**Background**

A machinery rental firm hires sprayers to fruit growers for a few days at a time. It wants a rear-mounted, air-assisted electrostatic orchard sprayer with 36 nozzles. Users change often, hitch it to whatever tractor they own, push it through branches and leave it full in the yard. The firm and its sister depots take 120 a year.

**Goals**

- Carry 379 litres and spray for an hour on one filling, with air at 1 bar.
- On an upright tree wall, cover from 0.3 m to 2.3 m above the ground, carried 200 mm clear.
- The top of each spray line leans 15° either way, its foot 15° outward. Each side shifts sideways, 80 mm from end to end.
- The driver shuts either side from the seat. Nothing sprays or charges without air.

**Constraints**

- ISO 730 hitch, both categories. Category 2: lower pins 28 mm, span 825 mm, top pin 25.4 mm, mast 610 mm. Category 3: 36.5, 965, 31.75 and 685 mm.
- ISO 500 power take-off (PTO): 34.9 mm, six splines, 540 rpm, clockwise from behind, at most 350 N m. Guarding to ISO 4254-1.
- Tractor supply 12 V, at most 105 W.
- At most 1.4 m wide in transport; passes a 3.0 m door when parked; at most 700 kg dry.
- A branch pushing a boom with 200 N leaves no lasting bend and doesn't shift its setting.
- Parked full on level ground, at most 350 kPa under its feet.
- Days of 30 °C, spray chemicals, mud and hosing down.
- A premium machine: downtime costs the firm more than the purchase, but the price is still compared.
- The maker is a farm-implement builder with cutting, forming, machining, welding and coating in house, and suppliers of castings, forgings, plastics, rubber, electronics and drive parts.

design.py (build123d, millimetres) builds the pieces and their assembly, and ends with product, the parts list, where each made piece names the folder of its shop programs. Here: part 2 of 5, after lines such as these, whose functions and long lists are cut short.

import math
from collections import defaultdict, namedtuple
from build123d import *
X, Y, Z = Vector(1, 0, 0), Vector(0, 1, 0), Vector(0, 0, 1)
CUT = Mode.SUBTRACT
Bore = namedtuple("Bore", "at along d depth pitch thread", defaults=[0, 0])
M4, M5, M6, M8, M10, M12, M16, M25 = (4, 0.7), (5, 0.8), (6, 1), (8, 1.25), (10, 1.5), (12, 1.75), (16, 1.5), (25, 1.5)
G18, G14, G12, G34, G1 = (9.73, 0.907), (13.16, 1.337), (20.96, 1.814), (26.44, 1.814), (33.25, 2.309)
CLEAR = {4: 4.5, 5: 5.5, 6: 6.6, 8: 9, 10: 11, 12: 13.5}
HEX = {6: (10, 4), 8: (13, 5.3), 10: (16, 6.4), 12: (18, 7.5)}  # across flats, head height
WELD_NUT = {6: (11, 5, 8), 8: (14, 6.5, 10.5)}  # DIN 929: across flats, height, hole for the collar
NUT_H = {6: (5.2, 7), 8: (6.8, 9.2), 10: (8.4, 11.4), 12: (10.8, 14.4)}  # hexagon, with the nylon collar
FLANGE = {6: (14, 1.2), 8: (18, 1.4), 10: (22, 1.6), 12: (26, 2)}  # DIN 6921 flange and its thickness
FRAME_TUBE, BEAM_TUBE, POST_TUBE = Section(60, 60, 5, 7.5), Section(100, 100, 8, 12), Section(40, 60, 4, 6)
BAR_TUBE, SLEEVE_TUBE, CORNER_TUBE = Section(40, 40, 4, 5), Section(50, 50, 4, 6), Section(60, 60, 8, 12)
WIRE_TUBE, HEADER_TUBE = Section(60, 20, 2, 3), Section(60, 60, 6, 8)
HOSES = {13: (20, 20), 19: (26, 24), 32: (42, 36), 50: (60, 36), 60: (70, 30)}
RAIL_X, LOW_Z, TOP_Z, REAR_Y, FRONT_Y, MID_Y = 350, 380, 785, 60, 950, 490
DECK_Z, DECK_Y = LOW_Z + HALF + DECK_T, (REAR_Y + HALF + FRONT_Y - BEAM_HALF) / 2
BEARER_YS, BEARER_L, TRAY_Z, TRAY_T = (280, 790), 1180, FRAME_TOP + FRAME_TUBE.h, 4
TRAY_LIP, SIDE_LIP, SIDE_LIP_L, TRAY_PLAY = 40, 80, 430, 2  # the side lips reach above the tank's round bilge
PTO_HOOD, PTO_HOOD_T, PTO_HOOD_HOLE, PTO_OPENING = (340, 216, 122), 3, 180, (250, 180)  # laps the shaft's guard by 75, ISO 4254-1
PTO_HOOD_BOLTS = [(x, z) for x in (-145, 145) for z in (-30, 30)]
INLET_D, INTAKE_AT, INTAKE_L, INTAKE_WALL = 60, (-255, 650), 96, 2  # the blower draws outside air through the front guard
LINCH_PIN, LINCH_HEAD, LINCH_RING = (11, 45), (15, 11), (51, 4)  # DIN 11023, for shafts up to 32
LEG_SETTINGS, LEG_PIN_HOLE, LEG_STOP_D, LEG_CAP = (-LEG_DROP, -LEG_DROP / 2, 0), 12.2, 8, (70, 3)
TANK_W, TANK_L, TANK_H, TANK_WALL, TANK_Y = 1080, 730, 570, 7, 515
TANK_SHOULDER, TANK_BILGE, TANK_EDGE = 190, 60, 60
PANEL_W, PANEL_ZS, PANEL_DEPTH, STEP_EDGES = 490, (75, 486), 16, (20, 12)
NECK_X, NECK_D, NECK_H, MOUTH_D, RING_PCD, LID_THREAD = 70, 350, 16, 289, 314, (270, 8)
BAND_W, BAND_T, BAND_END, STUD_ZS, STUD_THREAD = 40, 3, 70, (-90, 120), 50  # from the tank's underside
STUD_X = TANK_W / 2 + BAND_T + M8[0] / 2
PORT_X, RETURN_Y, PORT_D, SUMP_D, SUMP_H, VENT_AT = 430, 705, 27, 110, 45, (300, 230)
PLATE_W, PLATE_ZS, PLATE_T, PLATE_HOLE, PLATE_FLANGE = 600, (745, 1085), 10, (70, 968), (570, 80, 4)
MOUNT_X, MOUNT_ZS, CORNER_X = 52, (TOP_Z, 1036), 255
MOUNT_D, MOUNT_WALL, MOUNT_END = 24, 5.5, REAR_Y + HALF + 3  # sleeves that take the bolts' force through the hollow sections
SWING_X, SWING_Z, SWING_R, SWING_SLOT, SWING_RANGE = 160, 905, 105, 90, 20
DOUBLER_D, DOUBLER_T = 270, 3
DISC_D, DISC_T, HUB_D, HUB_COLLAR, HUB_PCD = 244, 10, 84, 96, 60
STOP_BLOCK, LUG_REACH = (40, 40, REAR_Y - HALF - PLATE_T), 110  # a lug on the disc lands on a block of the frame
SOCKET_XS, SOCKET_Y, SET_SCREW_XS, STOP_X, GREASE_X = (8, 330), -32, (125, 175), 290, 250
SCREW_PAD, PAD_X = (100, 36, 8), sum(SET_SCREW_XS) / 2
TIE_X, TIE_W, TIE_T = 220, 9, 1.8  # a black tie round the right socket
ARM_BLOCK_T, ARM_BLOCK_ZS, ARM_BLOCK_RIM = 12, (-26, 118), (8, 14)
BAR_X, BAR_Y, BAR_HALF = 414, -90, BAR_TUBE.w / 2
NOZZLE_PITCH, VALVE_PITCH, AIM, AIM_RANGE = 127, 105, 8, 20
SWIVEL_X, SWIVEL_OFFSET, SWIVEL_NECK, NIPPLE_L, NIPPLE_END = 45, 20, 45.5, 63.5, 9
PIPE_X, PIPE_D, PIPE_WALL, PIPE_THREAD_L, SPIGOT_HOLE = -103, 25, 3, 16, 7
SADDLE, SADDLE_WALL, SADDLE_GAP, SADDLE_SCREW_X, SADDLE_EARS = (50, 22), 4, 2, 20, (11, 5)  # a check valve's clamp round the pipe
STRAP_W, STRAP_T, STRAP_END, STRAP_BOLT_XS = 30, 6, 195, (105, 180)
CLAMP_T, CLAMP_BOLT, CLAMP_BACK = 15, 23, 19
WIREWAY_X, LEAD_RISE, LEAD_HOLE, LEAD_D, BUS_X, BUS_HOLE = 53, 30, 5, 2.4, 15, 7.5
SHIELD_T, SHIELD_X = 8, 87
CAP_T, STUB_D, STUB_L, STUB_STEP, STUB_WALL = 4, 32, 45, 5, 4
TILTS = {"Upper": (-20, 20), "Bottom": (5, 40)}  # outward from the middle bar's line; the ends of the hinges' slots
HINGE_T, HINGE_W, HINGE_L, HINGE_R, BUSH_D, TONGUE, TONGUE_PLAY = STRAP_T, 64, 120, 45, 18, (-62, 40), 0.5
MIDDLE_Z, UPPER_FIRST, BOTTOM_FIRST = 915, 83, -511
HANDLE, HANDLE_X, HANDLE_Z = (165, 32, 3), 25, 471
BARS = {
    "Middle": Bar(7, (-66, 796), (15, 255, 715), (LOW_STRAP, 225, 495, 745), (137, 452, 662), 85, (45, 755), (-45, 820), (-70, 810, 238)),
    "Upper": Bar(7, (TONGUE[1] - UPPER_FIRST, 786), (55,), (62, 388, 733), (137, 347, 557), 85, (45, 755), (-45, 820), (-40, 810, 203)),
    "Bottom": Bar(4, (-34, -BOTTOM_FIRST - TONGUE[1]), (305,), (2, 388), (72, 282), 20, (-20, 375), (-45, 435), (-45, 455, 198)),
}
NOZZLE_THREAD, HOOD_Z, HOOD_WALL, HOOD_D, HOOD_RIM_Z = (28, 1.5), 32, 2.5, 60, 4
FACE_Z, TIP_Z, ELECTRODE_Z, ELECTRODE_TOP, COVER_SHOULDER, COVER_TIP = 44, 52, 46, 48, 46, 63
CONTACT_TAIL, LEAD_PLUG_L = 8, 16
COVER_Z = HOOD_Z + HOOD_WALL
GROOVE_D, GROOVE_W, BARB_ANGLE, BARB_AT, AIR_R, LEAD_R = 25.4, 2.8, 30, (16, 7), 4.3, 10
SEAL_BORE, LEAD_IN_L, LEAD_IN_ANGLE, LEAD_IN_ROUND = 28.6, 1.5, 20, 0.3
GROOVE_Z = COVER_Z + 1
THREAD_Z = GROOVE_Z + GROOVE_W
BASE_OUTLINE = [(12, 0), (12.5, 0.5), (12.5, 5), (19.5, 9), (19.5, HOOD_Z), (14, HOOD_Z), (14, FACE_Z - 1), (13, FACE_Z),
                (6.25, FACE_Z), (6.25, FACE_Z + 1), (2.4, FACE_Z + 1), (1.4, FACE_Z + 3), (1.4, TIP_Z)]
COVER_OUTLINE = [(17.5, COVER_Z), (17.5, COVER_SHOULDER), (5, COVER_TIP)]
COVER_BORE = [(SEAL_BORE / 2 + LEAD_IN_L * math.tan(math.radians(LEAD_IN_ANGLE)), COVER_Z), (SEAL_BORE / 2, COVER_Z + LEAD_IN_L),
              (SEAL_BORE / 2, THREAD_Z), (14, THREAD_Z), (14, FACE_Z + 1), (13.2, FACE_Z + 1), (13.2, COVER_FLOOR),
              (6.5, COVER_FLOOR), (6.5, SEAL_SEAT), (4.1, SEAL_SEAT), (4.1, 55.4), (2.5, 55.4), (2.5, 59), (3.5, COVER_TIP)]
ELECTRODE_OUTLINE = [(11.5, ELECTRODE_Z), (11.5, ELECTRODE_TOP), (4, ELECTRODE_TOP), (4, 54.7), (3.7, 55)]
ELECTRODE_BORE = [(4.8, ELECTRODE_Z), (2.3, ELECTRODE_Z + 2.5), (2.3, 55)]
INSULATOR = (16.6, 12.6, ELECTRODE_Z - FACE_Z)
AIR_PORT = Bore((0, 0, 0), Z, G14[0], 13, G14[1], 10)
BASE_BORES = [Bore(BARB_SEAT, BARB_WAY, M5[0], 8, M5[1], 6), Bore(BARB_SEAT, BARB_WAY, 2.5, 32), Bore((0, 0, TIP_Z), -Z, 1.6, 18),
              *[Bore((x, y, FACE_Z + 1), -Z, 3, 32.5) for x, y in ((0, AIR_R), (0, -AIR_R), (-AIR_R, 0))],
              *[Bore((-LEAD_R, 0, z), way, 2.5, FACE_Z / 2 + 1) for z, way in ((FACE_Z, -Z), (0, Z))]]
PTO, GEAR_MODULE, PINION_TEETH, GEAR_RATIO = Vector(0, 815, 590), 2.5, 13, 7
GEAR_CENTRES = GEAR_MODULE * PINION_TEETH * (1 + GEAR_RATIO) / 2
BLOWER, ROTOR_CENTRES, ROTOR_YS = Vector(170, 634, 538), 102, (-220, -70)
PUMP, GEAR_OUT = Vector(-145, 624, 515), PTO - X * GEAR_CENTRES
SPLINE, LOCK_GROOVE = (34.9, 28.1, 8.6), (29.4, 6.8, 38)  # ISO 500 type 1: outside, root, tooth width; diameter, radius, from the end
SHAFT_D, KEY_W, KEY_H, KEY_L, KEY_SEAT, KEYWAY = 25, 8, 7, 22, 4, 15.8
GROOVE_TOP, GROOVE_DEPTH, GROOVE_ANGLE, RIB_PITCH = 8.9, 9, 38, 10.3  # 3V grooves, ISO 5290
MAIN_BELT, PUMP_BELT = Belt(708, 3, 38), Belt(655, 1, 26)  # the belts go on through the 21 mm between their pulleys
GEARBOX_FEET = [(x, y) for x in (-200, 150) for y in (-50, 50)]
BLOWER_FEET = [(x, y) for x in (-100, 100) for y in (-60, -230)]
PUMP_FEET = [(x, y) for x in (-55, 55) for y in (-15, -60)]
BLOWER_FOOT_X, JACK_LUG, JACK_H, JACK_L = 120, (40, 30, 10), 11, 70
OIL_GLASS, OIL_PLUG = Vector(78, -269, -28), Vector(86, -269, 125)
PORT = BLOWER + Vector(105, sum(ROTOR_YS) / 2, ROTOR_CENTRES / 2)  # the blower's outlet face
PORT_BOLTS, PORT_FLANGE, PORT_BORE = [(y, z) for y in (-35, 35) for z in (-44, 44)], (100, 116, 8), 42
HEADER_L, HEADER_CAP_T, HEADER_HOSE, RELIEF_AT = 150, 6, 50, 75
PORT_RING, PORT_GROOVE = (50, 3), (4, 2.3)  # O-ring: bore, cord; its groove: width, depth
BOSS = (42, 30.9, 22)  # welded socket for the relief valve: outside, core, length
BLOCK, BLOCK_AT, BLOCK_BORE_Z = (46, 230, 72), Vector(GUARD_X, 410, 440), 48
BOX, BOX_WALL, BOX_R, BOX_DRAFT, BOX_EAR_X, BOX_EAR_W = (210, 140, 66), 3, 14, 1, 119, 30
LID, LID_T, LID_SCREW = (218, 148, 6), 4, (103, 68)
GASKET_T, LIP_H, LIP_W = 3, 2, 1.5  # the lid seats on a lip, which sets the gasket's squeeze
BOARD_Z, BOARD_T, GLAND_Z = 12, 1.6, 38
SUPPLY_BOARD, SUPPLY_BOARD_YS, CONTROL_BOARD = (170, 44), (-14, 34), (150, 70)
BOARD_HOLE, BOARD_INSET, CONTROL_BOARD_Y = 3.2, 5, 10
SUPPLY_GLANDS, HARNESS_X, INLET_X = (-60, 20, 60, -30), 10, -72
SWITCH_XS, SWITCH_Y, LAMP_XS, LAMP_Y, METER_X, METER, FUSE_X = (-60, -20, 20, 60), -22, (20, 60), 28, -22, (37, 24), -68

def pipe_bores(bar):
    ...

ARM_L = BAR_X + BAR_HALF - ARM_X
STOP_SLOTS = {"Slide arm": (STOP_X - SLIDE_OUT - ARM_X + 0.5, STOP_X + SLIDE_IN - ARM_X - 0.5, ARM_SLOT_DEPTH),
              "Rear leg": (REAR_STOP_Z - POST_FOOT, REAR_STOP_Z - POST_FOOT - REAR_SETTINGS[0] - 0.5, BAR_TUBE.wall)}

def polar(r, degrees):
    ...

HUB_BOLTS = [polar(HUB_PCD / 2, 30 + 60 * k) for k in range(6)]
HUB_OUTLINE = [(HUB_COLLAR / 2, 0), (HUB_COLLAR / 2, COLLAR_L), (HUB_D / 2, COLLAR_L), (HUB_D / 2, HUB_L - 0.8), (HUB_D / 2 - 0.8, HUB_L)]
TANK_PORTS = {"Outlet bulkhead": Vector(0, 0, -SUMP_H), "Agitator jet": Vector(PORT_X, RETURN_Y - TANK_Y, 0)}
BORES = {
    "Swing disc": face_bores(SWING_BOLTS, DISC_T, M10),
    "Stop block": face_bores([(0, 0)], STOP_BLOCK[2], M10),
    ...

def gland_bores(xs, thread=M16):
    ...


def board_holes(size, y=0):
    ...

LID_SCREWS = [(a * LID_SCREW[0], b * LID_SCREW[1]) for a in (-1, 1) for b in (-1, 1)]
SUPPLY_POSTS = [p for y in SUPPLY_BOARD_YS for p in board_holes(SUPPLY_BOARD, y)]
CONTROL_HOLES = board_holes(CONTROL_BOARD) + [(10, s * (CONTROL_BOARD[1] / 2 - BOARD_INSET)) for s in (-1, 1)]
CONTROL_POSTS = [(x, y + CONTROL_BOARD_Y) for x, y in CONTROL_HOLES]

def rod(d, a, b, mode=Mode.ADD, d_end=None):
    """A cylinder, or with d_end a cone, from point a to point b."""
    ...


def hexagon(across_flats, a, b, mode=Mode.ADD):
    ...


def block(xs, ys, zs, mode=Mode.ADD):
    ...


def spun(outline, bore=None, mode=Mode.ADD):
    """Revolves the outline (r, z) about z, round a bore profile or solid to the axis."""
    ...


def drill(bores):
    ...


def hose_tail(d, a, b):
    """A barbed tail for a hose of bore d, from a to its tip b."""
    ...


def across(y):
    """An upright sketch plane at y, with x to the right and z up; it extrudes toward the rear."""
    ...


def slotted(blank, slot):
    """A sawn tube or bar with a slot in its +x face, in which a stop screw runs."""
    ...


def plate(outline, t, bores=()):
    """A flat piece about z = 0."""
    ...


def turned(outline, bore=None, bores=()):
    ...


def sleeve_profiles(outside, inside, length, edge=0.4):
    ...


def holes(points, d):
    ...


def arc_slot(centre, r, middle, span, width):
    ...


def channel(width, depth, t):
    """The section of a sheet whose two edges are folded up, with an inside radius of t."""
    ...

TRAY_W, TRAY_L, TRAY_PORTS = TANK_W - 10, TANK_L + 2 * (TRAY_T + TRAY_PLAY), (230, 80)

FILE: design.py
SIDE_LIP_SPAN, SIDE_LIP_Y = TANK_W + 2 * (TRAY_T + TRAY_PLAY), sum(BEARER_YS) / 2 - TANK_Y


def tray_ears():
    """The ears through which the studs of the bands pass, with all holes of the tray's floor."""
    studs = [(s * STUD_X, y - TANK_Y) for s in (-1, 1) for y in BEARER_YS]
    with BuildSketch() as ears:
        with Locations(*[(0, y - TANK_Y) for y in BEARER_YS]):
            RectangleRounded(BEARER_L, FRAME_TUBE.w, 6)
    with BuildSketch() as openings:
        with Locations(*studs):
            Circle(CLEAR[8] / 2)
        for port, d in zip(TANK_PORTS.values(), TRAY_PORTS):
            with Locations((port.X, port.Y)):
                Circle(d / 2)
    return ears.sketch, openings.sketch


def make_tank_tray():
    """Its four lips keep the tank from sliding."""
    section, sides, (ears, openings) = channel(TRAY_L, TRAY_LIP, TRAY_T), channel(SIDE_LIP_SPAN, SIDE_LIP, TRAY_T), tray_ears()
    with BuildPart() as tray:
        extrude(Plane.YZ * section, TRAY_W / 2, both=True)
        extrude(across(SIDE_LIP_Y) * sides, SIDE_LIP_L / 2, both=True)
        extrude(ears, TRAY_T)
        extrude(openings, TRAY_T, mode=CUT)
    return tray.part


def tank_body(inset):
    """The tank's outside, or with an inset the room in it. The origin is the middle of the floor that it stands on."""
    mitre = inset * math.tan(math.radians(22.5))
    with BuildPart() as body:
        with BuildSketch(Plane.XZ) as section:
            with Locations((0, TANK_H / 2)):
                Rectangle(TANK_W - 2 * inset, TANK_H - 2 * inset)
            fillet(section.vertices().group_by(Axis.Y)[-1], TANK_SHOULDER - inset)
            fillet(section.vertices().group_by(Axis.Y)[0], TANK_BILGE + 10 - inset)
        extrude(amount=TANK_L / 2 - inset, both=True)
        ends = body.faces().filter_by(Axis.Y)
        fillet([edge for face in ends for edge in face.edges()], TANK_EDGE - inset)
        for x, wall, out, d, height in ((NECK_X, TANK_H, 1, NECK_D, NECK_H), (0, 0, -1, SUMP_D, SUMP_H)):  # filling neck and sump
            with BuildSketch(Plane.XZ.shift_origin((x, 0, 0))):
                r, top, root = d / 2 - mitre, wall + out * (height - inset), wall - out * inset
                skirt = r + height + 15
                with BuildLine():
                    FilletPolyline((0, top), (r, top), (r + height, root), (skirt, root),
                                   radius=(STEP_EDGES[0] - inset, STEP_EDGES[1] + inset))
                    Polyline((skirt, root), (skirt, root - 5 * out), (0, root - 5 * out), (0, top))
                make_face()
            revolve(axis=Axis((x, 0, 0), Z))
        for end in (-1, 1):  # a sunk panel stiffens each end wall
            for depth, slope in ((0, PANEL_DEPTH), (PANEL_DEPTH, 0)):
                with BuildSketch(across(end * (TANK_L / 2 - inset - depth))):
                    with Locations((0, sum(PANEL_ZS) / 2)):
                        grow = 2 * (slope + mitre)
                        RectangleRounded(PANEL_W - 2 * PANEL_DEPTH + grow, PANEL_ZS[1] - PANEL_ZS[0] - 2 * PANEL_DEPTH + grow,
                                         30 + grow / 2)
            loft(ruled=True, mode=CUT)
        fillet([edge for face in body.faces().filter_by(Plane.XZ) for wire in face.inner_wires() for edge in wire.edges()],
               STEP_EDGES[0] - inset)
        fillet([edge for face in body.faces().filter_by(Plane.XZ) if not face.inner_wires() for edge in face.edges()],
               STEP_EDGES[1] + inset)
    return body.part


def make_tank():
    outside, room = tank_body(0), tank_body(TANK_WALL)
    with BuildPart() as tank:
        add(outside)
        add(room, mode=CUT)
        rod(MOUTH_D, (NECK_X, 0, TANK_H - 20), (NECK_X, 0, TANK_H + 2 * NECK_H), CUT)
        drill(BORES["Tank"])
    return tank.part


def make_tank_band():
    """Runs over the tank from side to side, and is drawn down by a stud at each end"""
    half, top = (TANK_W + BAND_T) / 2, TANK_H + BAND_T / 2
    with BuildPart() as band:
        with BuildLine(Plane.XZ) as path:
            FilletPolyline((-half, BAND_END), (-half, top), (half, top), (half, BAND_END), radius=TANK_SHOULDER + BAND_T / 2)
        with BuildSketch(Plane.XY.offset(BAND_END)), Locations((-half, 0)):
            Rectangle(BAND_T, BAND_W)
        sweep(path=path.wire())
    return band.part


def make_band_stud():
    with BuildPart() as stud:
        rod(M8[0], Z * STUD_ZS[0], Z * STUD_ZS[1])
    return stud.part


# ---------------------------------------------------------------- air header and valve block

def make_header_flange():
    with BuildSketch() as outline:
        RectangleRounded(*PORT_FLANGE[:2], 10)
        holes([(0, 0)], PORT_BORE)
        holes(PORT_BOLTS, CLEAR[8])
    with BuildPart() as flange:
        extrude(outline.sketch, PORT_FLANGE[2] / 2, both=True)
        with BuildSketch(Plane.XY.offset(-PORT_FLANGE[2] / 2)):
            Circle(PORT_RING[0] / 2 + PORT_GROOVE[0])
            Circle(PORT_RING[0] / 2, mode=CUT)
        extrude(amount=PORT_GROOVE[1], mode=CUT)
    return flange.part


def tube_cap(section, t, hole=0):
    """Stands back from the tube's faces, which leaves a corner for the weld."""
    with BuildSketch() as outline:
        RectangleRounded(section.w - section.wall, section.h - section.wall, section.r - section.wall / 2)
        if hole:
            holes([(0, 0)], hole)
    return plate(outline, t)


BOSS_PROFILES = sleeve_profiles(BOSS[0], G1[0], BOSS[2], edge=1)


def make_relief_boss():
    return turned(*BOSS_PROFILES)


def make_header_outlet():
    return tube_cap(HEADER_TUBE, HEADER_CAP_T, HEADER_HOSE - STUB_STEP)


def make_header_end():
    return tube_cap(HEADER_TUBE, HEADER_CAP_T)


def make_valve_block():
    with BuildPart() as manifold:
        Box(*BLOCK, align=(Align.MIN,) * 3)
        drill(BORES["Valve block"])
    return manifold.part


# ---------------------------------------------------------------- booms

def swing_openings(x, side):
    """The hub's bore and the two arc slots about a swing axis at x."""
    holes([(x, 0)], HUB_D + 0.4)
    for middle in (90, 270):
        arc_slot((x, 0), SWING_R, middle, SWING_SLOT, CLEAR[10])
        dx, z = polar(SWING_R, middle - SWING_SLOT / 2 + 1.5)
        holes([(x + side * dx, z)], 17)


def make_rear_plate():
    """Its origin lies midway between the two swing axes."""
    with BuildSketch() as outline:
        with Locations((0, sum(PLATE_ZS) / 2 - SWING_Z)):
            RectangleRounded(PLATE_W, PLATE_ZS[1] - PLATE_ZS[0], 15)
        holes([(0, PLATE_HOLE[1] - SWING_Z)], PLATE_HOLE[0])
        holes([(s * MOUNT_X, z - SWING_Z) for s in (-1, 1) for z in MOUNT_ZS], CLEAR[12])
        with Locations(*[(0, z - SWING_Z) for z in MOUNT_ZS]):
            SlotOverall(54, 14, mode=CUT)
        for side in (-1, 1):
            holes([(side * CORNER_X, TOP_Z - SWING_Z)], CLEAR[10])
            swing_openings(side * SWING_X, side)
    return plate(outline, PLATE_T)


def make_plate_flange():
    with BuildSketch() as outline:
        Rectangle(*PLATE_FLANGE[:2])
        fillet(outline.vertices().group_by(Axis.Y)[-1], 15)
    return plate(outline, PLATE_FLANGE[2])


def make_swing_doubler():
    """Strengthens the rear plate round the hub and the slots."""
    with BuildSketch() as outline:
        Circle(DOUBLER_D / 2)
        swing_openings(0, 1)
    return plate(outline, DOUBLER_T)


BUSH_L = HINGE_T + TONGUE_PLAY + 0.2
BUSH_PROFILES = sleeve_profiles(BUSH_D - 0.08, 12.2, BUSH_L)
INSULATOR_PROFILES = sleeve_profiles(*INSULATOR, edge=0.1)


def make_mount_sleeve():
    with BuildPart() as sleeve:
        with BuildSketch():
            Circle(MOUNT_D / 2)
            Circle(MOUNT_D / 2 - MOUNT_WALL, mode=CUT)
        extrude(amount=MOUNT_END - PLATE_T)
    return sleeve.part


def make_swing_disc():
    """Its lug, drawn as it lies on the stop block and turned back, keeps the bottom bar off the air main and the other boom."""
    face = TOP_Z + STOP_BLOCK[1] / 2 - SWING_Z
    with BuildSketch() as outline:
        Polygon((0, face), (LUG_REACH, face), (LUG_REACH + 8, face + 15), (LUG_REACH + 8, 0), (0, 0), align=None, rotation=SWING_RANGE)
        Circle(DISC_D / 2)
        holes(HUB_BOLTS, CLEAR[10])
    return plate(outline, DISC_T, BORES["Swing disc"])


def make_swing_hub():
    return turned(HUB_OUTLINE, bores=BORES["Swing hub"])


def make_screw_pad():
    with BuildSketch() as outline:
        RectangleRounded(*SCREW_PAD[:2], 3)
    return plate(outline, SCREW_PAD[2], BORES["Screw pad"])


def make_slide_arm():
    """Solid, round-cornered bar with a blind slot, as the whole boom twists it between gusset and set screws."""
    with BuildPart() as bar:
        with BuildSketch():
            RectangleRounded(BAR_TUBE.w, BAR_TUBE.h, BAR_TUBE.r)
        extrude(amount=ARM_L)
    return slotted(bar.part, STOP_SLOTS["Slide arm"])


def make_arm_block():
    """A gusset on the middle manifold, drawn in the bar's y and z. The slide arm passes through it and is welded all round on both sides."""
    (y, z), (low, high) = (SOCKET_Y - BAR_Y, SWING_Z - MIDDLE_Z), ARM_BLOCK_ZS
    front, half = y + BAR_HALF + ARM_BLOCK_RIM[0], BAR_HALF + ARM_BLOCK_RIM[1]
    with BuildSketch() as outline:
        Polygon((BAR_HALF, high), (BAR_HALF, low), (y - BAR_HALF - 4, z - half), (front, z - half), (front, z + half), (BAR_HALF + 8, high),
                align=None)
        fillet(outline.vertices().group_by(Axis.X)[-1], 10)
        with Locations((y, z)):
            RectangleRounded(BAR_TUBE.w + 0.4, BAR_TUBE.h + 0.4, BAR_TUBE.r - 1, mode=CUT)
    return plate(outline, ARM_BLOCK_T)


def make_manifold_cap():
    return tube_cap(BAR_TUBE, CAP_T)


def stub_profiles(hose):
    """A welded tail with a pilot and a bead, for a hose of that bore."""
    r, pilot, bore = hose / 2, (hose - STUB_STEP) / 2 - 0.1, hose / 2 - STUB_WALL
    outline = [(pilot - 0.5, -3.5), (pilot, -3), (pilot, 0), (r, 0), (r, STUB_L - 12), (r + 1, STUB_L - 9), (r + 1, STUB_L - 6),
               (r - 0.5, STUB_L)]
    return outline, [(bore, outline[0][1]), (bore, STUB_L)]


def make_hose_stub():
    return turned(*stub_profiles(STUB_D))


def make_header_stub():
    return turned(*stub_profiles(HEADER_HOSE))


def fork_cheek(tilts, inboard):
    """One cheek of a fork. The pivot is the origin; the tail that is welded to the middle manifold runs along -y, and +x is inboard."""
    side = [(HINGE_W / 2, 0), (HINGE_W / 2, -80), (15, -105), (15, -HINGE_L)]
    with BuildSketch() as outline:
        Polygon(*[(-x, y) for x, y in side], *[side[0], *inboard, *side[1:]][::-1], align=None)
        Circle(HINGE_W / 2)
        arc_slot((0, 0), HINGE_R, 270 + sum(tilts) / 2, tilts[1] - tilts[0], M12[0] + 0.5)
    return plate(outline, HINGE_T, BORES["Hinge plate"])


def make_hinge_plate():
    return fork_cheek(TILTS["Upper"], [])


def make_bottom_hinge_plate():
    """Its slot lies to one side, so that the bottom bar can't be tilted in toward the air main."""
    return fork_cheek(TILTS["Bottom"], [(HINGE_W / 2 + 15, -22), (HINGE_W / 2 + 15, -52)])


def make_front_hinge_plate():
    """The front cheek of the bottom fork. Its tail runs outward as the lowest strap of the middle branch guard."""
    cheek, y = make_bottom_hinge_plate(), STRAP_W / 2 - HINGE_L
    with BuildSketch() as strap:
        with Locations((-STRAP_END / 2, y)):
            Rectangle(STRAP_END, STRAP_W)
        fillet(strap.vertices().group_by(Axis.X)[0], STRAP_W / 2 - 1)
        holes([(-x, y) for x in STRAP_BOLT_XS], CLEAR[6])
    with BuildPart() as piece:
        add(cheek)
        extrude(strap.sketch, HINGE_T / 2, both=True)
    return piece.part


def make_hinge_tongue():
    """Closes the end of a tilting manifold. The pivot runs along y through the origin."""
    with BuildPart() as tongue:
        block((-BAR_HALF, BAR_HALF), (-BAR_HALF, BAR_HALF - TONGUE_PLAY), TONGUE)
        drill(BORES["Hinge tongue"])
    return tongue.part


def make_pivot_bush():
    return turned(*BUSH_PROFILES)


def make_guard_strap():
    with BuildSketch() as outline:
        with Locations(((STRAP_END - BAR_HALF) / 2, 0)):
            Rectangle(STRAP_END + BAR_HALF, STRAP_W)
        fillet(outline.vertices().group_by(Axis.X)[-1], STRAP_W / 2 - 1)
        holes([(x, 0) for x in STRAP_BOLT_XS], CLEAR[6])
    return plate(outline, STRAP_T)


def make_pipe_bracket():
    start = PIPE_X - CLAMP_BOLT - 12
    with BuildSketch() as outline:
        with Locations(((start + BAR_HALF - 8) / 2, 0)):
            RectangleRounded(BAR_HALF - 8 - start, STRAP_W, 4)
    return plate(outline, STRAP_T, BORES["Pipe bracket"])


def make_pipe_clamp():
    """One screw across the slit grips the pipe and holds the clamp on its bracket."""
    with BuildSketch() as outline:
        with Locations((-6.5, (BAR_HALF - CLAMP_BACK) / 2)):
            RectangleRounded(51, BAR_HALF + CLAMP_BACK, 4)
        Circle(PIPE_D / 2, mode=CUT)
        with Locations((-25, 0)):
            Rectangle(30, 3, mode=CUT)
    return plate(outline, CLAMP_T, BORES["Pipe clamp"])


def liquid_pipe(bar):
    with BuildPart() as pipe:
        with BuildSketch():
            Circle(PIPE_D / 2)
            Circle(PIPE_D / 2 - PIPE_WALL, mode=CUT)
        extrude(amount=bar.pipe[1] - bar.pipe[0])
        drill(pipe_bores(bar))
    return pipe.part


def make_long_pipe():
    return liquid_pipe(BARS["Middle"])


def make_short_pipe():
    return liquid_pipe(BARS["Bottom"])


def shield_holes(bar):
    return [(x, z) for z in bar.straps for x in STRAP_BOLT_XS]


def branch_guard(bar):
    """Drawn in the bar's x and z."""
    low, high, outer = bar.shield
    with BuildSketch() as outline:
        with Locations(((SHIELD_X + outer) / 2, (low + high) / 2)):
            Rectangle(outer - SHIELD_X, high - low)
        fillet(outline.vertices().group_by(Axis.X)[-1], 22)
        fillet(outline.vertices().group_by(Axis.X)[0], 6)
        holes(shield_holes(bar), CLEAR[6] + 1)
    return plate(outline, SHIELD_T)


def make_middle_branch_guard():
    return branch_guard(BARS["Middle"])


def make_upper_branch_guard():
    return branch_guard(BARS["Upper"])


def make_bottom_branch_guard():
    return branch_guard(BARS["Bottom"])


def make_bar_handle():
    """An angle across the top of the bottom bar, by which the bar is tilted."""
    length, leg, t = HANDLE
    with BuildPart() as handle:
        with BuildSketch():
            Polygon((0, 0), (leg, 0), (leg, t), (t, t), (t, leg), (0, leg), align=None)
        extrude(amount=length / 2, both=True)
    return handle.part


# ---------------------------------------------------------------- nozzle

def make_nozzle_base():
    """Air enters on the axis and passes three holes round the tip; liquid enters aslant and leaves at the tip."""
    with BuildPart() as base:
        spun(BASE_OUTLINE)
        spun([(15, GROOVE_Z), (15, THREAD_Z)], [(GROOVE_D / 2, GROOVE_Z), (GROOVE_D / 2, THREAD_Z)], CUT)
        drill([AIR_PORT, *BASE_BORES])
    return base.part


def make_nozzle_cover():
    with BuildPart() as cover:
        spun(COVER_OUTLINE, COVER_BORE)
        lead_in = cover.faces().filter_by(GeomType.CONE).sort_by(Axis.Z)[0]
        fillet(lead_in.edges(), LEAD_IN_ROUND)
    return cover.part


def make_electrode():
    return turned(ELECTRODE_OUTLINE, ELECTRODE_BORE)


def make_insulator_ring():
    return turned(*INSULATOR_PROFILES)


def hood_skin(inset):
    r, top = HOOD_D / 2 - inset, COVER_Z - inset
    with BuildSketch(Plane.XZ) as half:
        Polygon((0, HOOD_RIM_Z), (r, HOOD_RIM_Z), (r - (top - HOOD_RIM_Z) * math.tan(math.radians(2)), top), (0, top), align=None)
        fillet(half.vertices().group_by(Axis.Y)[-1].sort_by(Axis.X)[-1], 9 - inset)
    return half.sketch


HOOD_HOLE = NOZZLE_THREAD[0] + 0.3


def make_nozzle_hood():
    """Open to the rear, it keeps the back of the nozzle dry so that the charge can't leak away."""
    outside, room = hood_skin(0), hood_skin(HOOD_WALL)
    with BuildPart() as hood:
        revolve(outside, Axis.Z)
        revolve(room, Axis.Z, mode=CUT)
        rod(HOOD_HOLE, (0, 0, HOOD_RIM_Z), (0, 0, COVER_Z), CUT)
    return hood.part


# ---------------------------------------------------------------- boxes and boards

def box_mouth(inset):
    with BuildSketch() as mouth:
        RectangleRounded(BOX[0] - 2 * inset, BOX[1] - 2 * inset, BOX_R - inset)
    return mouth.sketch


def box_skin(inset):
    """The outside of a box, or with an inset the room in it."""
    mouth = box_mouth(inset)
    with BuildPart() as skin:
        extrude(Pos(Z * BOX[2]) * mouth, BOX[2] - inset, dir=-Z, taper=BOX_DRAFT)
        if inset:
            fillet(skin.edges().group_by(Axis.Z)[0], inset / 2)
    return skin.part


def rim_inside(inset):
    return LID[0] - 2 * inset, LID[1] - 2 * inset, LID[2] - inset

def electrics_box(bores):
    """A stock enclosure with bosses for boards; its supplier bores the wall."""
    outside, room, rim = box_skin(0), box_skin(BOX_WALL), BOX[2]
    with BuildPart() as box:
        add(outside)
        with BuildSketch(Plane.XY.offset(rim)):
            RectangleRounded(*LID)
        extrude(amount=-BOX_WALL)
        with BuildSketch(Plane.XY.offset(rim)):
            RectangleRounded(*LID)
            RectangleRounded(*rim_inside(LIP_W), mode=CUT)
        extrude(amount=LIP_H)
        with BuildSketch():
            RectangleRounded(2 * BOX_EAR_X + 22, BOX_EAR_W, 6)
            holes([(s * BOX_EAR_X, 0) for s in (-1, 1)], CLEAR[6])
        extrude(amount=BOX_WALL)
        add(room, mode=CUT)
        for x, y in SUPPLY_POSTS + CONTROL_POSTS:
            rod(6.6, (x, y, BOX_WALL), (x, y, BOARD_Z), d_end=6.2)
            rod(2.3, (x, y, BOX_WALL), (x, y, BOARD_Z), CUT)
        for x, y in LID_SCREWS:
            rod(9, (x, y, rim - BOX_WALL), (x, y, rim - 15), d_end=8.4)
            rod(3.2, (x, y, rim - 13), (x, y, rim), CUT, 3.45)
        drill(bores)
    return box.part


def make_supply_box():
    return electrics_box(gland_bores(SUPPLY_GLANDS))


def make_control_box():
    return electrics_box(gland_bores([INLET_X]) + gland_bores([HARNESS_X], M25))


def make_box_gasket():
    mouth = box_mouth(BOX_WALL)
    with BuildSketch() as outline:
        RectangleRounded(*rim_inside(LIP_W + 0.2))
        add(mouth, mode=CUT)
        holes(LID_SCREWS, 4.4)
    return plate(outline, GASKET_T)


def make_supply_lid():
    with BuildSketch() as outline:
        RectangleRounded(*LID)
        holes(LID_SCREWS, 4.6)
    return plate(outline, LID_T)


def make_control_lid():
    with BuildSketch() as outline:
        RectangleRounded(*LID)
        holes(LID_SCREWS, 4.6)
        holes([(x, SWITCH_Y) for x in SWITCH_XS] + [(FUSE_X, LAMP_Y)], 12.3)
        holes([(x, LAMP_Y) for x in LAMP_XS], 8.3)
        with Locations((METER_X, LAMP_Y)):
            Rectangle(METER[0] + 0.4, METER[1] + 0.4, mode=CUT)
    return plate(outline, LID_T)


def circuit_board(size, screws):
    with BuildPart() as board:
        with BuildSketch():
            Rectangle(*size)
            holes(screws, BOARD_HOLE)
        extrude(amount=BOARD_T)
    return board.part


def make_supply_board():
    return circuit_board(SUPPLY_BOARD, board_holes(SUPPLY_BOARD))


def make_control_board():
    return circuit_board(CONTROL_BOARD, CONTROL_HOLES)


# ---------------------------------------------------------------- bought: fasteners and fittings

def make_hex_bolt(d, length):
    with BuildPart() as bolt:
        hexagon(HEX[d][0], (0, 0, 0), (0, 0, HEX[d][1]))
        rod(d, (0, 0, 0), (0, 0, -length))
    return bolt.part


def make_flange_bolt(d, length):
    with BuildPart() as bolt:
        rod(FLANGE[d][0], (0, 0, 0), (0, 0, FLANGE[d][1]))
        hexagon(HEX[d][0], (0, 0, 0), (0, 0, FLANGE[d][1] + HEX[d][1]))
        rod(d, (0, 0, 0), (0, 0, -length))
    return bolt.part


def make_nut(d, collar=True):
    with BuildPart() as nut:
        hexagon(HEX[d][0], (0, 0, 0), (0, 0, NUT_H[d][0]))
        if collar:
            rod(0.94 * HEX[d][0], (0, 0, NUT_H[d][0]), (0, 0, NUT_H[d][1]), d_end=0.8 * HEX[d][0])
        rod(d, (0, 0, 0), (0, 0, NUT_H[d][1]), CUT)
    return nut.part


def make_weld_nut(d):
    flats, height, hole = WELD_NUT[d]
    with BuildPart() as nut:
        hexagon(flats, (0, 0, 0), (0, 0, height))
        rod(hole - 0.2, (0, 0, -0.8), (0, 0, 0))
        rod(d, (0, 0, -0.8), (0, 0, height), CUT)
    return nut.part


def make_tapping_screw(d, length):
    return turned([(0.3, -length), (d / 2, -length + 0.8 * d), (d / 2, 0), (0.95 * d, 0), (0.95 * d, 0.48 * d), (0.62 * d, 0.83 * d)])


def make_button_screw():
    with BuildPart() as screw:
        spun([(M10[0] / 2, -25), (M10[0] / 2, 0), (8.75, 0), (8.75, 0.8), (7.9, 2.2), (6, 4.2), (3.5, 5.5)])
        hexagon(6, (0, 0, 5.5), (0, 0, 1.7), CUT)
    return screw.part


def make_grease_nipple():
    with BuildPart() as nipple:
        spun([(3, -5.5), (3, 3), (2.45, 4.4), (2.45, 5.8), (3.25, 6.8), (3.25, 7.9), (1.6, 10.5)])
        hexagon(7, (0, 0, 0), (0, 0, 3))
        rod(2.5, (0, 0, -5.5), (0, 0, 3), CUT)
    return nipple.part


def make_key():
    with BuildPart() as key:
        with BuildSketch():
            SlotOverall(KEY_L, KEY_W)
        extrude(amount=KEY_H)
    return key.part


def make_linch_pin():
    """Its head rests on the hitch pin at z = 0; the hitch pin runs along y and ends at +y."""
    (d, length), (head, tall) = LINCH_PIN, LINCH_HEAD
    with BuildPart() as pin:
        spun([(d / 4, -length), (d / 2, 0.6 * d - length), (d / 2, 0), (head / 2, 0), (head / 2, tall)])
        fillet(pin.edges().filter_by(GeomType.CIRCLE).sort_by(Axis.Z)[-1], head / 4)
        rod(LINCH_RING[1] + 0.3, (-head, 0, tall / 2), (head, 0, tall / 2), CUT)
    return pin.part


RING_R, RING_END = (LINCH_RING[0] - LINCH_RING[1]) / 2, (LINCH_HEAD[0] + LINCH_RING[1]) / 2
RING_REACH = RING_R + math.sqrt(RING_R ** 2 - RING_END ** 2)
RING_LEAN = math.degrees(math.asin((LINCH_PIN[0] + LINCH_RING[1] + 0.1) / 2 / RING_REACH))  # shut, it rests on the pin's side


def make_linch_ring():
    """Its two ends turn in the pin's head, about x."""
    with BuildPart() as ring:
        with BuildLine(Plane.XZ) as path:
            Line((0.5, 0), (RING_END, 0))
            ThreePointArc((RING_END, 0), (0, -RING_REACH), (-RING_END, 0))
            Line((-RING_END, 0), (-0.5, 0))
            fillet([v for v in path.vertices() if abs(v.X) > 1], 1.5 * LINCH_RING[1])
        with BuildSketch(Plane((0.5, 0, 0), z_dir=X)):
            Circle(LINCH_RING[1] / 2)
        sweep(path=path.wire())
    return ring.part


def make_pan_screw():
    with BuildPart() as screw:
        spun([(M4[0] / 2, -16), (M4[0] / 2, 0), (4, 0), (4, 2), (2.6, 3.1)])
        with BuildSketch(Plane.XY.offset(3.1)):
            Rectangle(4.2, 1)
            Rectangle(1, 4.2)
        extrude(amount=-2, mode=CUT)
    return screw.part


def make_spring_pin():
    with BuildPart() as pin:
        spun([(3.6, -30), (4.04, -28), (4.04, 28), (3.6, 30)], [(2.5, -30), (2.5, 30)])
        block((0, 5), (-0.4, 0.4), (-30, 30), CUT)
    return pin.part


def make_detent_pin(grip):
    with BuildPart() as pin:
        spun([(4.5, -grip - 16), (6, -grip - 13), (6, 0), (9, 0), (9, 12)])
        with Locations(Plane((0, 0, 22), z_dir=X)):
            Torus(14, 1.5)
    return pin.part


PLUG_T = 4


def make_leg_cap():
    """Pushed over the top of a front leg, as a grip."""
    (w, h, _, r), (depth, wall) = BAR_TUBE, LEG_CAP
    with BuildPart() as cap:
        with BuildSketch(Plane.XY.offset(wall)):
            RectangleRounded(w + 2 * wall, h + 2 * wall, r + wall)
        extrude(amount=-depth - wall)
        fillet(cap.edges().group_by(Axis.Z)[-1], wall)
        with BuildSketch():
            RectangleRounded(w - 0.08, h - 0.08, r - 0.04)
        extrude(amount=-depth, mode=CUT)
    return cap.part


def make_socket_tie():
    """Drawn tight round the socket, whose axis is z; its lock lies underneath."""
    w, h, _, r = SLEEVE_TUBE
    with BuildPart() as tie:
        with BuildSketch():
            RectangleRounded(w + 2 * TIE_T, h + 2 * TIE_T, r + TIE_T)
            with Locations((0, -h / 2 - 4)):
                RectangleRounded(12, 8, 1)
            RectangleRounded(w, h, r, mode=CUT)
        extrude(amount=TIE_W / 2, both=True)
    return tie.part


def make_tube_plug(section, ports=()):
    w, h, wall, r = section
    with BuildPart() as plug:
        with BuildSketch():
            RectangleRounded(w, h, r)
        extrude(amount=PLUG_T)
        with BuildSketch():
            RectangleRounded(w - 2 * wall + 0.08, h - 2 * wall + 0.08, r - wall + 0.04)
            Rectangle(w - 2 * wall - 6, h - 2 * wall - 6, mode=CUT)
        extrude(amount=-10)
        for x in ports:
            rod(BUS_HOLE, (x, 0, 0), (x, 0, PLUG_T), CUT)
    return plug.part


def make_hose_clip(d):
    with BuildPart() as clip:
        rod(d + 1.6, (0, 0, -6), (0, 0, 6))
        rod(9, (d / 2 + 4.6, -11, 0), (d / 2 + 4.6, 8, 0))
        hexagon(7, (d / 2 + 4.6, 8, 0), (d / 2 + 4.6, 13, 0))
        rod(d, (0, 0, -6), (0, 0, 6), CUT)
    return clip.part


def make_hose_cuff(bore):
    outside, length = HOSES[bore]
    return turned([(outside / 2, 0), (outside / 2, length)], [(bore / 2, 0), (bore / 2, length)])


def make_grommet(hole, wall, bore=0):
    r, lip, flange = hole / 2, 1 + hole / 15, 0.5 + wall / 2 + hole / 12
    return turned([(r + lip, -flange), (r + lip, -wall / 2), (r, -wall / 2), (r, wall / 2), (r + lip, wall / 2), (r + lip, flange)],
                  [(bore / 2, -flange), (bore / 2, flange)])


SIDE_TAIL, END_TAIL = Vector(46, 0, 16), 58


def pipe_fitting(side_tail, end_tail):
    """A G1/2 male thread below z = 0, with tails for 13 mm hose."""
    with BuildPart() as fitting:
        rod(G12[0], (0, 0, -12), (0, 0, 0))
        hexagon(24, (0, 0, 0), (0, 0, 7))
        if side_tail:
            rod(22, (0, 0, 7), (0, 0, 26))
            hose_tail(13, Z * SIDE_TAIL.Z, SIDE_TAIL)
            if end_tail:
                hose_tail(13, (0, 0, 26), Z * END_TAIL)
            rod(9, Z * SIDE_TAIL.Z, SIDE_TAIL, CUT)
            rod(9.4, (0, 0, -12), (0, 0, END_TAIL if end_tail else 22), CUT)
    return fitting.part


def make_pipe_plug():
    return pipe_fitting(False, False)


def make_pipe_elbow():
    return pipe_fitting(True, False)


def make_pipe_tee():
    return pipe_fitting(True, True)


def make_barb(d, thread_length, flats, hose, length, orifice=None):
    with BuildPart() as barb:
        rod(d, (0, 0, -thread_length), (0, 0, 0))
        hexagon(flats, (0, 0, 0), (0, 0, 0.4 * flats))
        hose_tail(hose, (0, 0, 0), (0, 0, length))
        rod(orifice or hose - 2, (0, 0, -thread_length), (0, 0, length), CUT)
    return barb.part


TEE_ARM = 62


def make_air_tee():
    with BuildPart() as tee:
        for way in (X, -X, Z):
            rod(44, (0, 0, 0), way * 24)
            hose_tail(STUB_D, (0, 0, 0), way * TEE_ARM)
        rod(27, -X * TEE_ARM, X * TEE_ARM, CUT)
        rod(26, (0, 0, 0), Z * TEE_ARM, CUT)
    return tee.part


# ---------------------------------------------------------------- bought: at each nozzle

SWIVEL_D, SWIVEL_JOINT, SWIVEL_STOP_R, BARB_L, VALVE_Z, VALVE_TIP = 21, 10, 7.8, 16, 16, 34


SWIVEL_SEAT, UNION_XS = BAR_HALF - SWIVEL_X, (-21, -15, -13)  # the union's thread begins, its cone seats, its collar ends


def make_swivel_nipple():
    """Screwed into the manifold by itself; the swivel is then drawn onto it by its union nut, without being turned."""
    with BuildPart() as nipple:
        rod(G14[0], X * (SWIVEL_SEAT - 8), X * UNION_XS[1])
        hexagon(15, X * SWIVEL_SEAT, X * UNION_XS[0])
        rod(6.5, X * (SWIVEL_SEAT - 8), X * UNION_XS[1], CUT)
    return nipple.part


def make_swivel_nut():
    with BuildPart() as nut:
        hexagon(17, X * (UNION_XS[0] + 0.5), X * (UNION_XS[2] + 2))
        rod(G14[0], X * UNION_XS[0], X * UNION_XS[2], CUT)
        rod(9.2, X * UNION_XS[0], (0, 0, 0), CUT)
    return nut.part


def make_swivel_base():
    """The fixed half, with the collar for the union nut along x and the hollow centre bolt along z."""
    top = SWIVEL_OFFSET + SWIVEL_JOINT
    with BuildPart() as base:
        rod(SWIVEL_D, (0, 0, -SWIVEL_JOINT), (0, 0, SWIVEL_JOINT))
        rod(9, (0, 0, 0), X * UNION_XS[1])
        rod(11.4, X * UNION_XS[2], X * UNION_XS[1])
        rod(10, (0, 0, 0), (0, 0, top))
        hexagon(13, (0, 0, top), (0, 0, top + 4))
        rod(2.4, (-SWIVEL_STOP_R, 0, 0), (-SWIVEL_STOP_R, 0, SWIVEL_JOINT + 2))
        rod(6.5, (0, 0, 0), X * UNION_XS[1], CUT)
        rod(7, (0, 0, -4), (0, 0, SWIVEL_OFFSET + 4), CUT)
        rod(6, (0, 0, SWIVEL_OFFSET), (6, 0, SWIVEL_OFFSET), CUT)
    return base.part


def make_swivel_head():
    z = SWIVEL_OFFSET
    with BuildPart() as head:
        rod(SWIVEL_D, (0, 0, SWIVEL_JOINT), (0, 0, z + SWIVEL_JOINT))
        rod(13, (0, 0, z), (SWIVEL_NECK, 0, z))
        rod(17, (SWIVEL_NECK - 14, 0, z), (SWIVEL_NECK, 0, z))
        rod(10.1, (0, 0, 0), (0, 0, 2 * z), CUT)
        rod(7.5, (0, 0, z), (SWIVEL_NECK, 0, z), CUT)
        rod(G14[0], (SWIVEL_NECK - 11, 0, z), (SWIVEL_NECK, 0, z), CUT)
        with BuildSketch(Plane.XY.offset(SWIVEL_JOINT)):
            SlotArc(Edge.make_three_point_arc(*[polar(SWIVEL_STOP_R, 180 + s * AIM_RANGE) for s in (-1, 0, 1)]), 2.5)
        extrude(amount=2.3, mode=CUT)
    return head.part


def make_boom_nipple():
    r, end = G14[0] / 2, NIPPLE_L - NIPPLE_END
    return turned([(r, -NIPPLE_END), (r, 0), (7.5, 0), (7.5, end - NIPPLE_END), (r, end - NIPPLE_END), (r, end)],
                  [(4, -NIPPLE_END), (4, end)])


def make_o_ring(bore, cord):
    with BuildPart() as ring:
        Torus((bore + cord) / 2, cord / 2)
    return ring.part


def make_contact_pin():
    """Its plunger is drawn pushed in."""
    return turned([(0.6, -CONTACT_TAIL), (1, 1 - CONTACT_TAIL), (1, 0), (1.2, 1), (1.2, FACE_Z - 7), (1.29, FACE_Z - 4), (1.25, FACE_Z - 4),
                   (1.25, FACE_Z), (0.75, FACE_Z), (0.75, ELECTRODE_Z)])


def make_lead_plug():
    """Pushed onto the contact pin's tail; its boot seals against the back of the nozzle."""
    with BuildPart() as plug:
        spun([(1.6, -LEAD_PLUG_L), (2.3, 4 - LEAD_PLUG_L), (2.3, 0)])
        rod(1.96, (0, 0, 0), (0, 0, -CONTACT_TAIL - 1), CUT)
    return plug.part


BUS_SOCKET, BUS_PLUG_L = (-10, 2, 14), 30  # its tail, flange and nose end here


def make_bus_socket():
    tail, flange, nose = BUS_SOCKET
    with BuildPart() as socket:
        spun([(BUS_HOLE / 2 - 0.5, tail), (BUS_HOLE / 2 + 0.04, tail + 2), (BUS_HOLE / 2 + 0.04, 0), (6, 0), (6, flange), (4, flange),
              (4, nose - 1), (3.4, nose)])
        rod(2, Z * nose, Z * flange, CUT)
    return socket.part


def make_bus_plug():
    """Its silicone boot is 4% under the socket's nose, and so grips and seals it."""
    with BuildPart() as plug:
        spun([(6, 0), (6, BUS_PLUG_L - 10), (4, BUS_PLUG_L)])
        rod(7.7, (0, 0, 0), Z * (BUS_SOCKET[2] - BUS_SOCKET[1] + 1), CUT)
    return plug.part


PIPE_AXIS, SADDLE_SEAL = Z * -PIPE_D / 2, (13, 15.5)  # in a check valve's frame; the seal's diameter and its recess's
SADDLE_BORES = [Bore(PIPE_AXIS + Vector(s * SADDLE_SCREW_X, 0, SADDLE_GAP / 2), Z, M4[0], SADDLE_EARS[0], M4[1]) for s in (-1, 1)]


def round_pipe(over, mode=Mode.ADD):
    """A cylinder that stands so far over the liquid pipe, as wide as a saddle."""
    rod(PIPE_D + 2 * over, PIPE_AXIS - Y * SADDLE[1] / 2, PIPE_AXIS + Y * SADDLE[1] / 2, mode)


def saddle_half(way, ear):
    """The half of the clamp above (way 1) or below the pipe's axis, with its two ears, not yet bored."""
    xs, ys = ((-size / 2, size / 2) for size in SADDLE)
    round_pipe(SADDLE_WALL)
    block(xs, ys, sorted(PIPE_AXIS.Z + way * (SADDLE_GAP / 2 + z) for z in (0, ear)))
    block(xs, ys, sorted(PIPE_AXIS.Z + way * z for z in (SADDLE_GAP / 2, -PIPE_D)), CUT)


def make_valve_strap():
    with BuildPart() as strap:
        saddle_half(-1, SADDLE_EARS[1])
        round_pipe(0, CUT)
        drill([Bore(bore.at, -Z, CLEAR[4], PIPE_D) for bore in SADDLE_BORES])
    return strap.part


def make_saddle_seal():
    """Drawn as it lies on the pipe, at its free thickness."""
    squeeze = (SEAL_T - SEAL_GAP) / 2
    with BuildPart() as seal:
        rod(SADDLE_SEAL[0], PIPE_AXIS, Z * SEAL_T)
        rod(SPIGOT_HOLE, PIPE_AXIS, Z * SEAL_T, CUT)
        round_pipe(SEAL_GAP + squeeze, Mode.INTERSECT)
        round_pipe(-squeeze, CUT)
    return seal.part


def make_check_valve():
    """Stops the drip, and holds the metering disc of one nozzle. Its spigot enters a plain hole of the pipe, which sets its angle."""
    z = VALVE_Z
    with BuildPart(mode=Mode.PRIVATE) as recess:
        rod(SADDLE_SEAL[1], PIPE_AXIS, Z * SEAL_T)
        round_pipe(SEAL_GAP, Mode.INTERSECT)
    with BuildPart() as valve:
        saddle_half(1, SADDLE_EARS[0])
        rod(20, (0, 0, -4), (0, 0, 6))
        round_pipe(0, CUT)
        add(recess.part, mode=CUT)
        drill(SADDLE_BORES)
        rod(SPIGOT_HOLE - 0.2, (0, 0, -PIPE_WALL - 1), (0, 0, SADDLE_WALL))
        rod(16, (0, 0, SADDLE_WALL), (0, 0, z))
        rod(21, (-20, 0, z), (16, 0, z))
        rod(25, (-32, 0, z), (-20, 0, z))
        rod(16, (-32, 0, z), (-48, 0, z), d_end=12)
        rod(14, (16, 0, z), (VALVE_TIP, 0, z), d_end=7)
        rod(4, (0, 0, -6), (0, 0, z + 2), CUT)
        rod(3, (0, 0, z), (VALVE_TIP, 0, z), CUT)
    return valve.part


# ---------------------------------------------------------------- bought: drive train

def feet_bores(feet, z, thread, depth):
    return [Bore((x, y, z), Z, thread[0], depth, thread[1]) for x, y in feet]


def key_seat(belt, shaft):
    """Cuts the seat for a pulley's key into the top of the shaft that is being built."""
    with BuildSketch(Plane((0, belt.y - shaft.Y, SHAFT_D / 2 - KEY_SEAT), x_dir=Y)) as seat:
        SlotOverall(KEY_L, KEY_W)
    extrude(seat.sketch, KEY_H, mode=CUT)


def rib_offsets(belt):
    return [(k - (belt.ribs - 1) / 2) * RIB_PITCH for k in range(belt.ribs)]


def make_pulley(pulley):
    """Two screws draw the slit taper bush into the pulley and shut on the shaft."""
    r, half, bush, hub = pulley.d / 2, pulley.belt.pulley_w / 2, 28.5, 38
    foot = GROOVE_TOP / 2 - GROOVE_DEPTH * math.tan(math.radians(GROOVE_ANGLE / 2))
    flank = [(r, GROOVE_TOP / 2), (r - GROOVE_DEPTH, foot)]
    grooves = [(x, z + s * dz) for z in rib_offsets(pulley.belt) for s in (-1, 1) for x, dz in flank[::-s]]
    side = [(SHAFT_D / 2 + 0.5, half), (bush - 0.5, half), (bush, half - 1), (bush + 0.5, half), (hub, half), (hub + 1, 6), (r - 17, 6),
            (r - 16, half), (r - 1, half), (r, half - 1)]
    with BuildPart() as wheel:
        spun([*[(x, -z) for x, z in side], *grooves, *side[::-1]], [(SHAFT_D / 2, 0.5 - half), (SHAFT_D / 2, half - 0.5)])
        block((0, KEYWAY), (-KEY_W / 2, KEY_W / 2), (-half, half), CUT)
        block((-bush, 0), (-0.75, 0.75), (-half, half), CUT)
        for y in (-bush, bush):
            hexagon(5, (0, y, half), (0, y, half - 5), CUT)
    return wheel.part


def spline_section(y, play=0):
    outside, root, tooth = (size + play for size in SPLINE)
    with BuildSketch(across(y)) as section:
        for turn in (0, 60, 120):
            Rectangle(outside, tooth, rotation=turn + 30)
        Circle(outside / 2, mode=Mode.INTERSECT)
        Circle(root / 2)
    return section.sketch


def gearbox_section(y, grow):
    with BuildSketch(across(y)) as section:
        Circle(122 + grow)
        with Locations((-GEAR_CENTRES, 0)):
            Circle(42 + grow)
        make_hull()
    return section.sketch


GEARBOX_BORES = feet_bores(GEARBOX_FEET, DECK_Z - PTO.Z, M12, 21)
SPLINE_YS = (86, 165)
LOCK_Y = SPLINE_YS[1] - LOCK_GROOVE[2]


def make_gearbox_case():
    floor = DECK_Z - PTO.Z
    with BuildPart() as case:
        extrude(gearbox_section(0, 12), 66, both=True)
        extrude(gearbox_section(0, 21), 10, both=True)
        rod(92, (0, -74, 0), (0, 84, 0))
        rod(64, (-GEAR_CENTRES, -74, 0), (-GEAR_CENTRES, 74, 0))
        block((-222, 172), (-72, 72), (floor, floor + 20))
        block((-140, 100), (-56, 56), (floor + 20, -40))
        rod(22, (0, 35, 130), (0, 35, 155))  # breather
        rod(30, (70, 60, -50), (70, 74, -50))  # sight glass
        extrude(gearbox_section(0, 0), 55, both=True, mode=CUT)
        rod(40.1, (0, -68, 0), (0, 84, 0), CUT)
        rod(SHAFT_D + 0.1, (-GEAR_CENTRES, -74, 0), (-GEAR_CENTRES, 68, 0), CUT)
        drill(GEARBOX_BORES)
    return case.part


def gear_points(module, teeth, turn, shift=0, backlash=0.08):
    """The outline of an involute spur gear with a tooth at the angle turn."""
    r, pressure = module * teeth / 2, math.radians(20)
    base, tooth = r * math.cos(pressure), module * (math.pi / 2 + 2 * shift * math.tan(pressure)) - backlash
    involute = lambda a: math.tan(a) - a
    half = lambda at: math.degrees(tooth / (2 * r) + involute(pressure) - involute(math.acos(min(base / at, 1))))
    radii = [r + module * (k + shift) for k in ((-1.25, -0.3, 0.35, 1) if teeth > 60 else (-1.25, -0.7, -0.3, 0.1, 0.55, 1))]
    flanks = [(at, -half(at)) for at in radii] + [(at, half(at)) for at in radii[::-1]]
    return [polar(at, turn + 360 * k / teeth + a) for k in range(teeth) for at, a in flanks]


def make_gearbox_input():
    with BuildPart() as shaft:
        rod(40, (0, -67, 0), (0, SPLINE_YS[0], 0))
        rod(50, (0, -54.9, 0), (0, 54.9, 0))
        with BuildSketch(across(0)):
            Polygon(*gear_points(GEAR_MODULE, GEAR_RATIO * PINION_TEETH, 180, -0.4), align=None)
        extrude(amount=22, both=True)
        extrude(spline_section(SPLINE_YS[1]), SPLINE_YS[1] - SPLINE_YS[0], dir=-Y)
        with Locations(across(LOCK_Y)):
            Torus(LOCK_GROOVE[0] / 2 + LOCK_GROOVE[1], LOCK_GROOVE[1], mode=CUT)
    return shaft.part


def make_gearbox_output():
    with BuildPart() as shaft:
        rod(SHAFT_D, (0, MAIN_BELT.y - MAIN_BELT.pulley_w / 2 - PTO.Y, 0), (0, 67, 0))
        rod(28, (0, -54.9, 0), (0, 54.9, 0))
        with BuildSketch(across(0)):
            Polygon(*gear_points(GEAR_MODULE, PINION_TEETH, 180 / PINION_TEETH, 0.4), align=None)
        extrude(amount=24, both=True)
        key_seat(MAIN_BELT, PTO)
    return shaft.part


CLUTCH_Y, YOKE_YS, PTO_END, GUARD_RING_YS = 95, (262, 880), 985, (345, 795)
LOCK_BOLT = Vector(30, LOCK_Y, 21)  # under its head; it draws the slit hub shut, and lies in the groove of the gearbox's shaft


def make_pto_shaft():
    """Overrunning clutch, two universal joints and the telescopic tubes between them."""
    with BuildPart() as shaft:
        rod(62, (0, CLUTCH_Y, 0), (0, 160, 0))
        block((-LOCK_BOLT.X, LOCK_BOLT.X), (LOCK_Y - 15, LOCK_Y + 15), (0, LOCK_BOLT.Z + 15))
        rod(108, (0, 160, 0), (0, 215, 0))
        rod(56, (0, PTO_END - 62, 0), (0, PTO_END, 0))
        for y in YOKE_YS:
            for way, arms in ((-1, X), (1, Z)):
                rod(70, (0, y + way * 36, 0), (0, y + way * 50, 0))
                rod(24, Y * y - arms * 44, Y * y + arms * 44)
                for s in (-1, 1):
                    rod(40, Y * y + arms * 31 * s, Y * y + arms * 43 * s)
                    rod(22, Y * y + arms * 35 * s, Y * (y + way * 45) + arms * 24 * s)
        rod(54, (0, YOKE_YS[0] + 50, 0), (0, 640, 0))
        rod(44, (0, 640, 0), (0, YOKE_YS[1] - 50, 0))
        rod(54, (0, GUARD_RING_YS[1] - 15, 0), (0, YOKE_YS[1] - 50, 0))
        for y in GUARD_RING_YS:  # collars beside the guard's bearing rings
            for s in (-1, 1):
                rod(57, (0, y + s * 8.1, 0), (0, y + s * 12, 0))
        rod(35, (0, 340, 0), (0, 800, 0), CUT)
        extrude(spline_section(SPLINE_YS[1], 0.1), SPLINE_YS[1] - CLUTCH_Y, dir=-Y, mode=CUT)
        extrude(spline_section(PTO_END, 0.1), 60, dir=-Y, mode=CUT)
        block((-1, 1), (CLUTCH_Y, LOCK_Y + 25), (0, LOCK_BOLT.Z + 15), CUT)
        rod(M12[0] + 0.2, LOCK_BOLT + X * 10, LOCK_BOLT - X * (2 * LOCK_BOLT.X + 10), CUT)
    return shaft.part


def make_pto_guard():
    """Rides on two bearing rings, along z; a chain keeps it from turning."""
    near, far = GUARD_RING_YS
    outside = [(82, 215), (76, 300), (44, near - 8), (44, near + 25), (35, near + 25), (35, 650), (32, 650), (32, far - 25), (44, far - 25),
               (44, far + 8), (72, 835), (78, 950)]
    inside = [(79, 215), (73, 299), (41, near - 8), (27.1, near - 8), (27.1, near + 8), (32, near + 8), (32, 647), (29, 647), (29, far - 8),
              (27.1, far - 8),
              (27.1, far + 8), (41, far + 8), (69, 836), (75, 950)]
    return turned(outside, inside)


def make_pto_hood():
    """The fixed oval hood over the power input, along z."""
    w, h, length = PTO_HOOD
    with BuildPart() as hood:
        with BuildSketch():
            SlotOverall(w, h)
            holes([(0, 0)], PTO_HOOD_HOLE)
            holes(PTO_HOOD_BOLTS, CLEAR[6])
        extrude(amount=PTO_HOOD_T)
        with BuildSketch():
            SlotOverall(w, h)
            SlotOverall(w - 2 * PTO_HOOD_T, h - 2 * PTO_HOOD_T, mode=CUT)
        extrude(amount=length)
    return hood.part


BLOWER_BORES = feet_bores(BLOWER_FEET, DECK_Z - BLOWER.Z, M12, 21) + [Bore(PORT - BLOWER + Vector(0, y, z), -X, M8[0], 16, M8[1])
    for y, z in PORT_BOLTS]
LOBE_R = 0.75 * ROTOR_CENTRES


def make_blower_casing():
    floor, port, (rear, front) = DECK_Z - BLOWER.Z, PORT - BLOWER, ROTOR_YS
    ribs = [(186, y, 6) for y in (-92, -116, -168, -192)]
    with BuildPart() as casing:
        for d, y, length in [(112, -10, 40), (190, front + 20, 20), (174, front, front - rear), *ribs, (190, rear, 20),
                             (150, rear - 20, 80)]:
            with BuildSketch(across(y)), Locations((0, port.Z)):
                SlotCenterToCenter(ROTOR_CENTRES, d, rotation=90)
            extrude(amount=length)
        rod(60, (0, -10, 0), (0, 0, 0))
        for y in sorted({y for _, y in BLOWER_FEET}):
            block((-BLOWER_FOOT_X, BLOWER_FOOT_X), (y - 18, y + 18), (floor, floor + 20))
            block((-62, 62), (y - 9, y + 9), (floor + 20, -48))
        block((60, port.X), (port.Y - 50, port.Y + 50), (port.Z - 58, port.Z + 58))
        rod(92, (-60, port.Y, port.Z), (-105, port.Y, port.Z))
        rod(INLET_D, (-105, port.Y, port.Z), (-145, port.Y, port.Z))
        rod(26, OIL_GLASS - X * 16, OIL_GLASS)
        hexagon(22, OIL_PLUG - X * 22, OIL_PLUG)
        for z, end in ((0, 0), (ROTOR_CENTRES, -28)):
            rod(2 * LOBE_R + 0.6, (0, rear, z), (0, front, z), CUT)
            rod(126, (0, rear - 90, z), (0, rear - 28, z), CUT)
            rod(SHAFT_D + 0.1, (0, rear - 30, z), (0, end, z), CUT)
        rod(52, (0, port.Y, port.Z), (-145, port.Y, port.Z), CUT)
        rod(PORT_BORE, (0, port.Y, port.Z), port, CUT)
        drill(BLOWER_BORES)
    return casing.part


def lobe_rotor(turn, tooth_turn, end):
    """Two cycloidal lobes, the first at the angle turn, and the timing gear behind them."""
    r, (rear, front) = ROTOR_CENTRES / 2, ROTOR_YS
    points = []
    for a in range(0, 360, 5):
        lobe = (a + 45) // 90 % 2 == 0
        centre, spoke = Vector(polar((1.25 if lobe else 0.75) * r, a + turn)), Vector(polar(r / 4, (5 * a if lobe else 180 - 3 * a) + turn))
        points.append((centre + spoke) * 0.985)
    with BuildPart() as rotor:
        with BuildSketch(across(front - 0.2)):
            with BuildLine():
                Spline(*points, periodic=True)
            make_face()
        extrude(amount=front - rear - 0.4, dir=-Y)
        with BuildSketch(across(rear - 40)):
            Polygon(*gear_points(3, ROTOR_CENTRES // 3, tooth_turn), align=None)
        extrude(amount=30, dir=-Y)
        rod(SHAFT_D, (0, rear - 75, 0), (0, end, 0))
    return rotor.part


def make_blower_drive_rotor():
    blank = lobe_rotor(0, 90, MAIN_BELT.y + MAIN_BELT.pulley_w / 2 - BLOWER.Y)
    with BuildPart() as rotor:
        add(blank)
        for belt in (PUMP_BELT, MAIN_BELT):
            key_seat(belt, BLOWER)
    return rotor.part


def make_blower_idle_rotor():
    return lobe_rotor(90, 270 + 540 / ROTOR_CENTRES, -30)


PUMP_IN, PUMP_OUT, PUMP_VENT = Vector(0, -132, 0), Vector(52, -75, 108), Vector(0, -75, 82)
PUMP_BORES = [*feet_bores(PUMP_FEET, DECK_Z - PUMP.Z, M10, 16), Bore(PUMP_VENT, -Z, G18[0], 16, G18[1])]
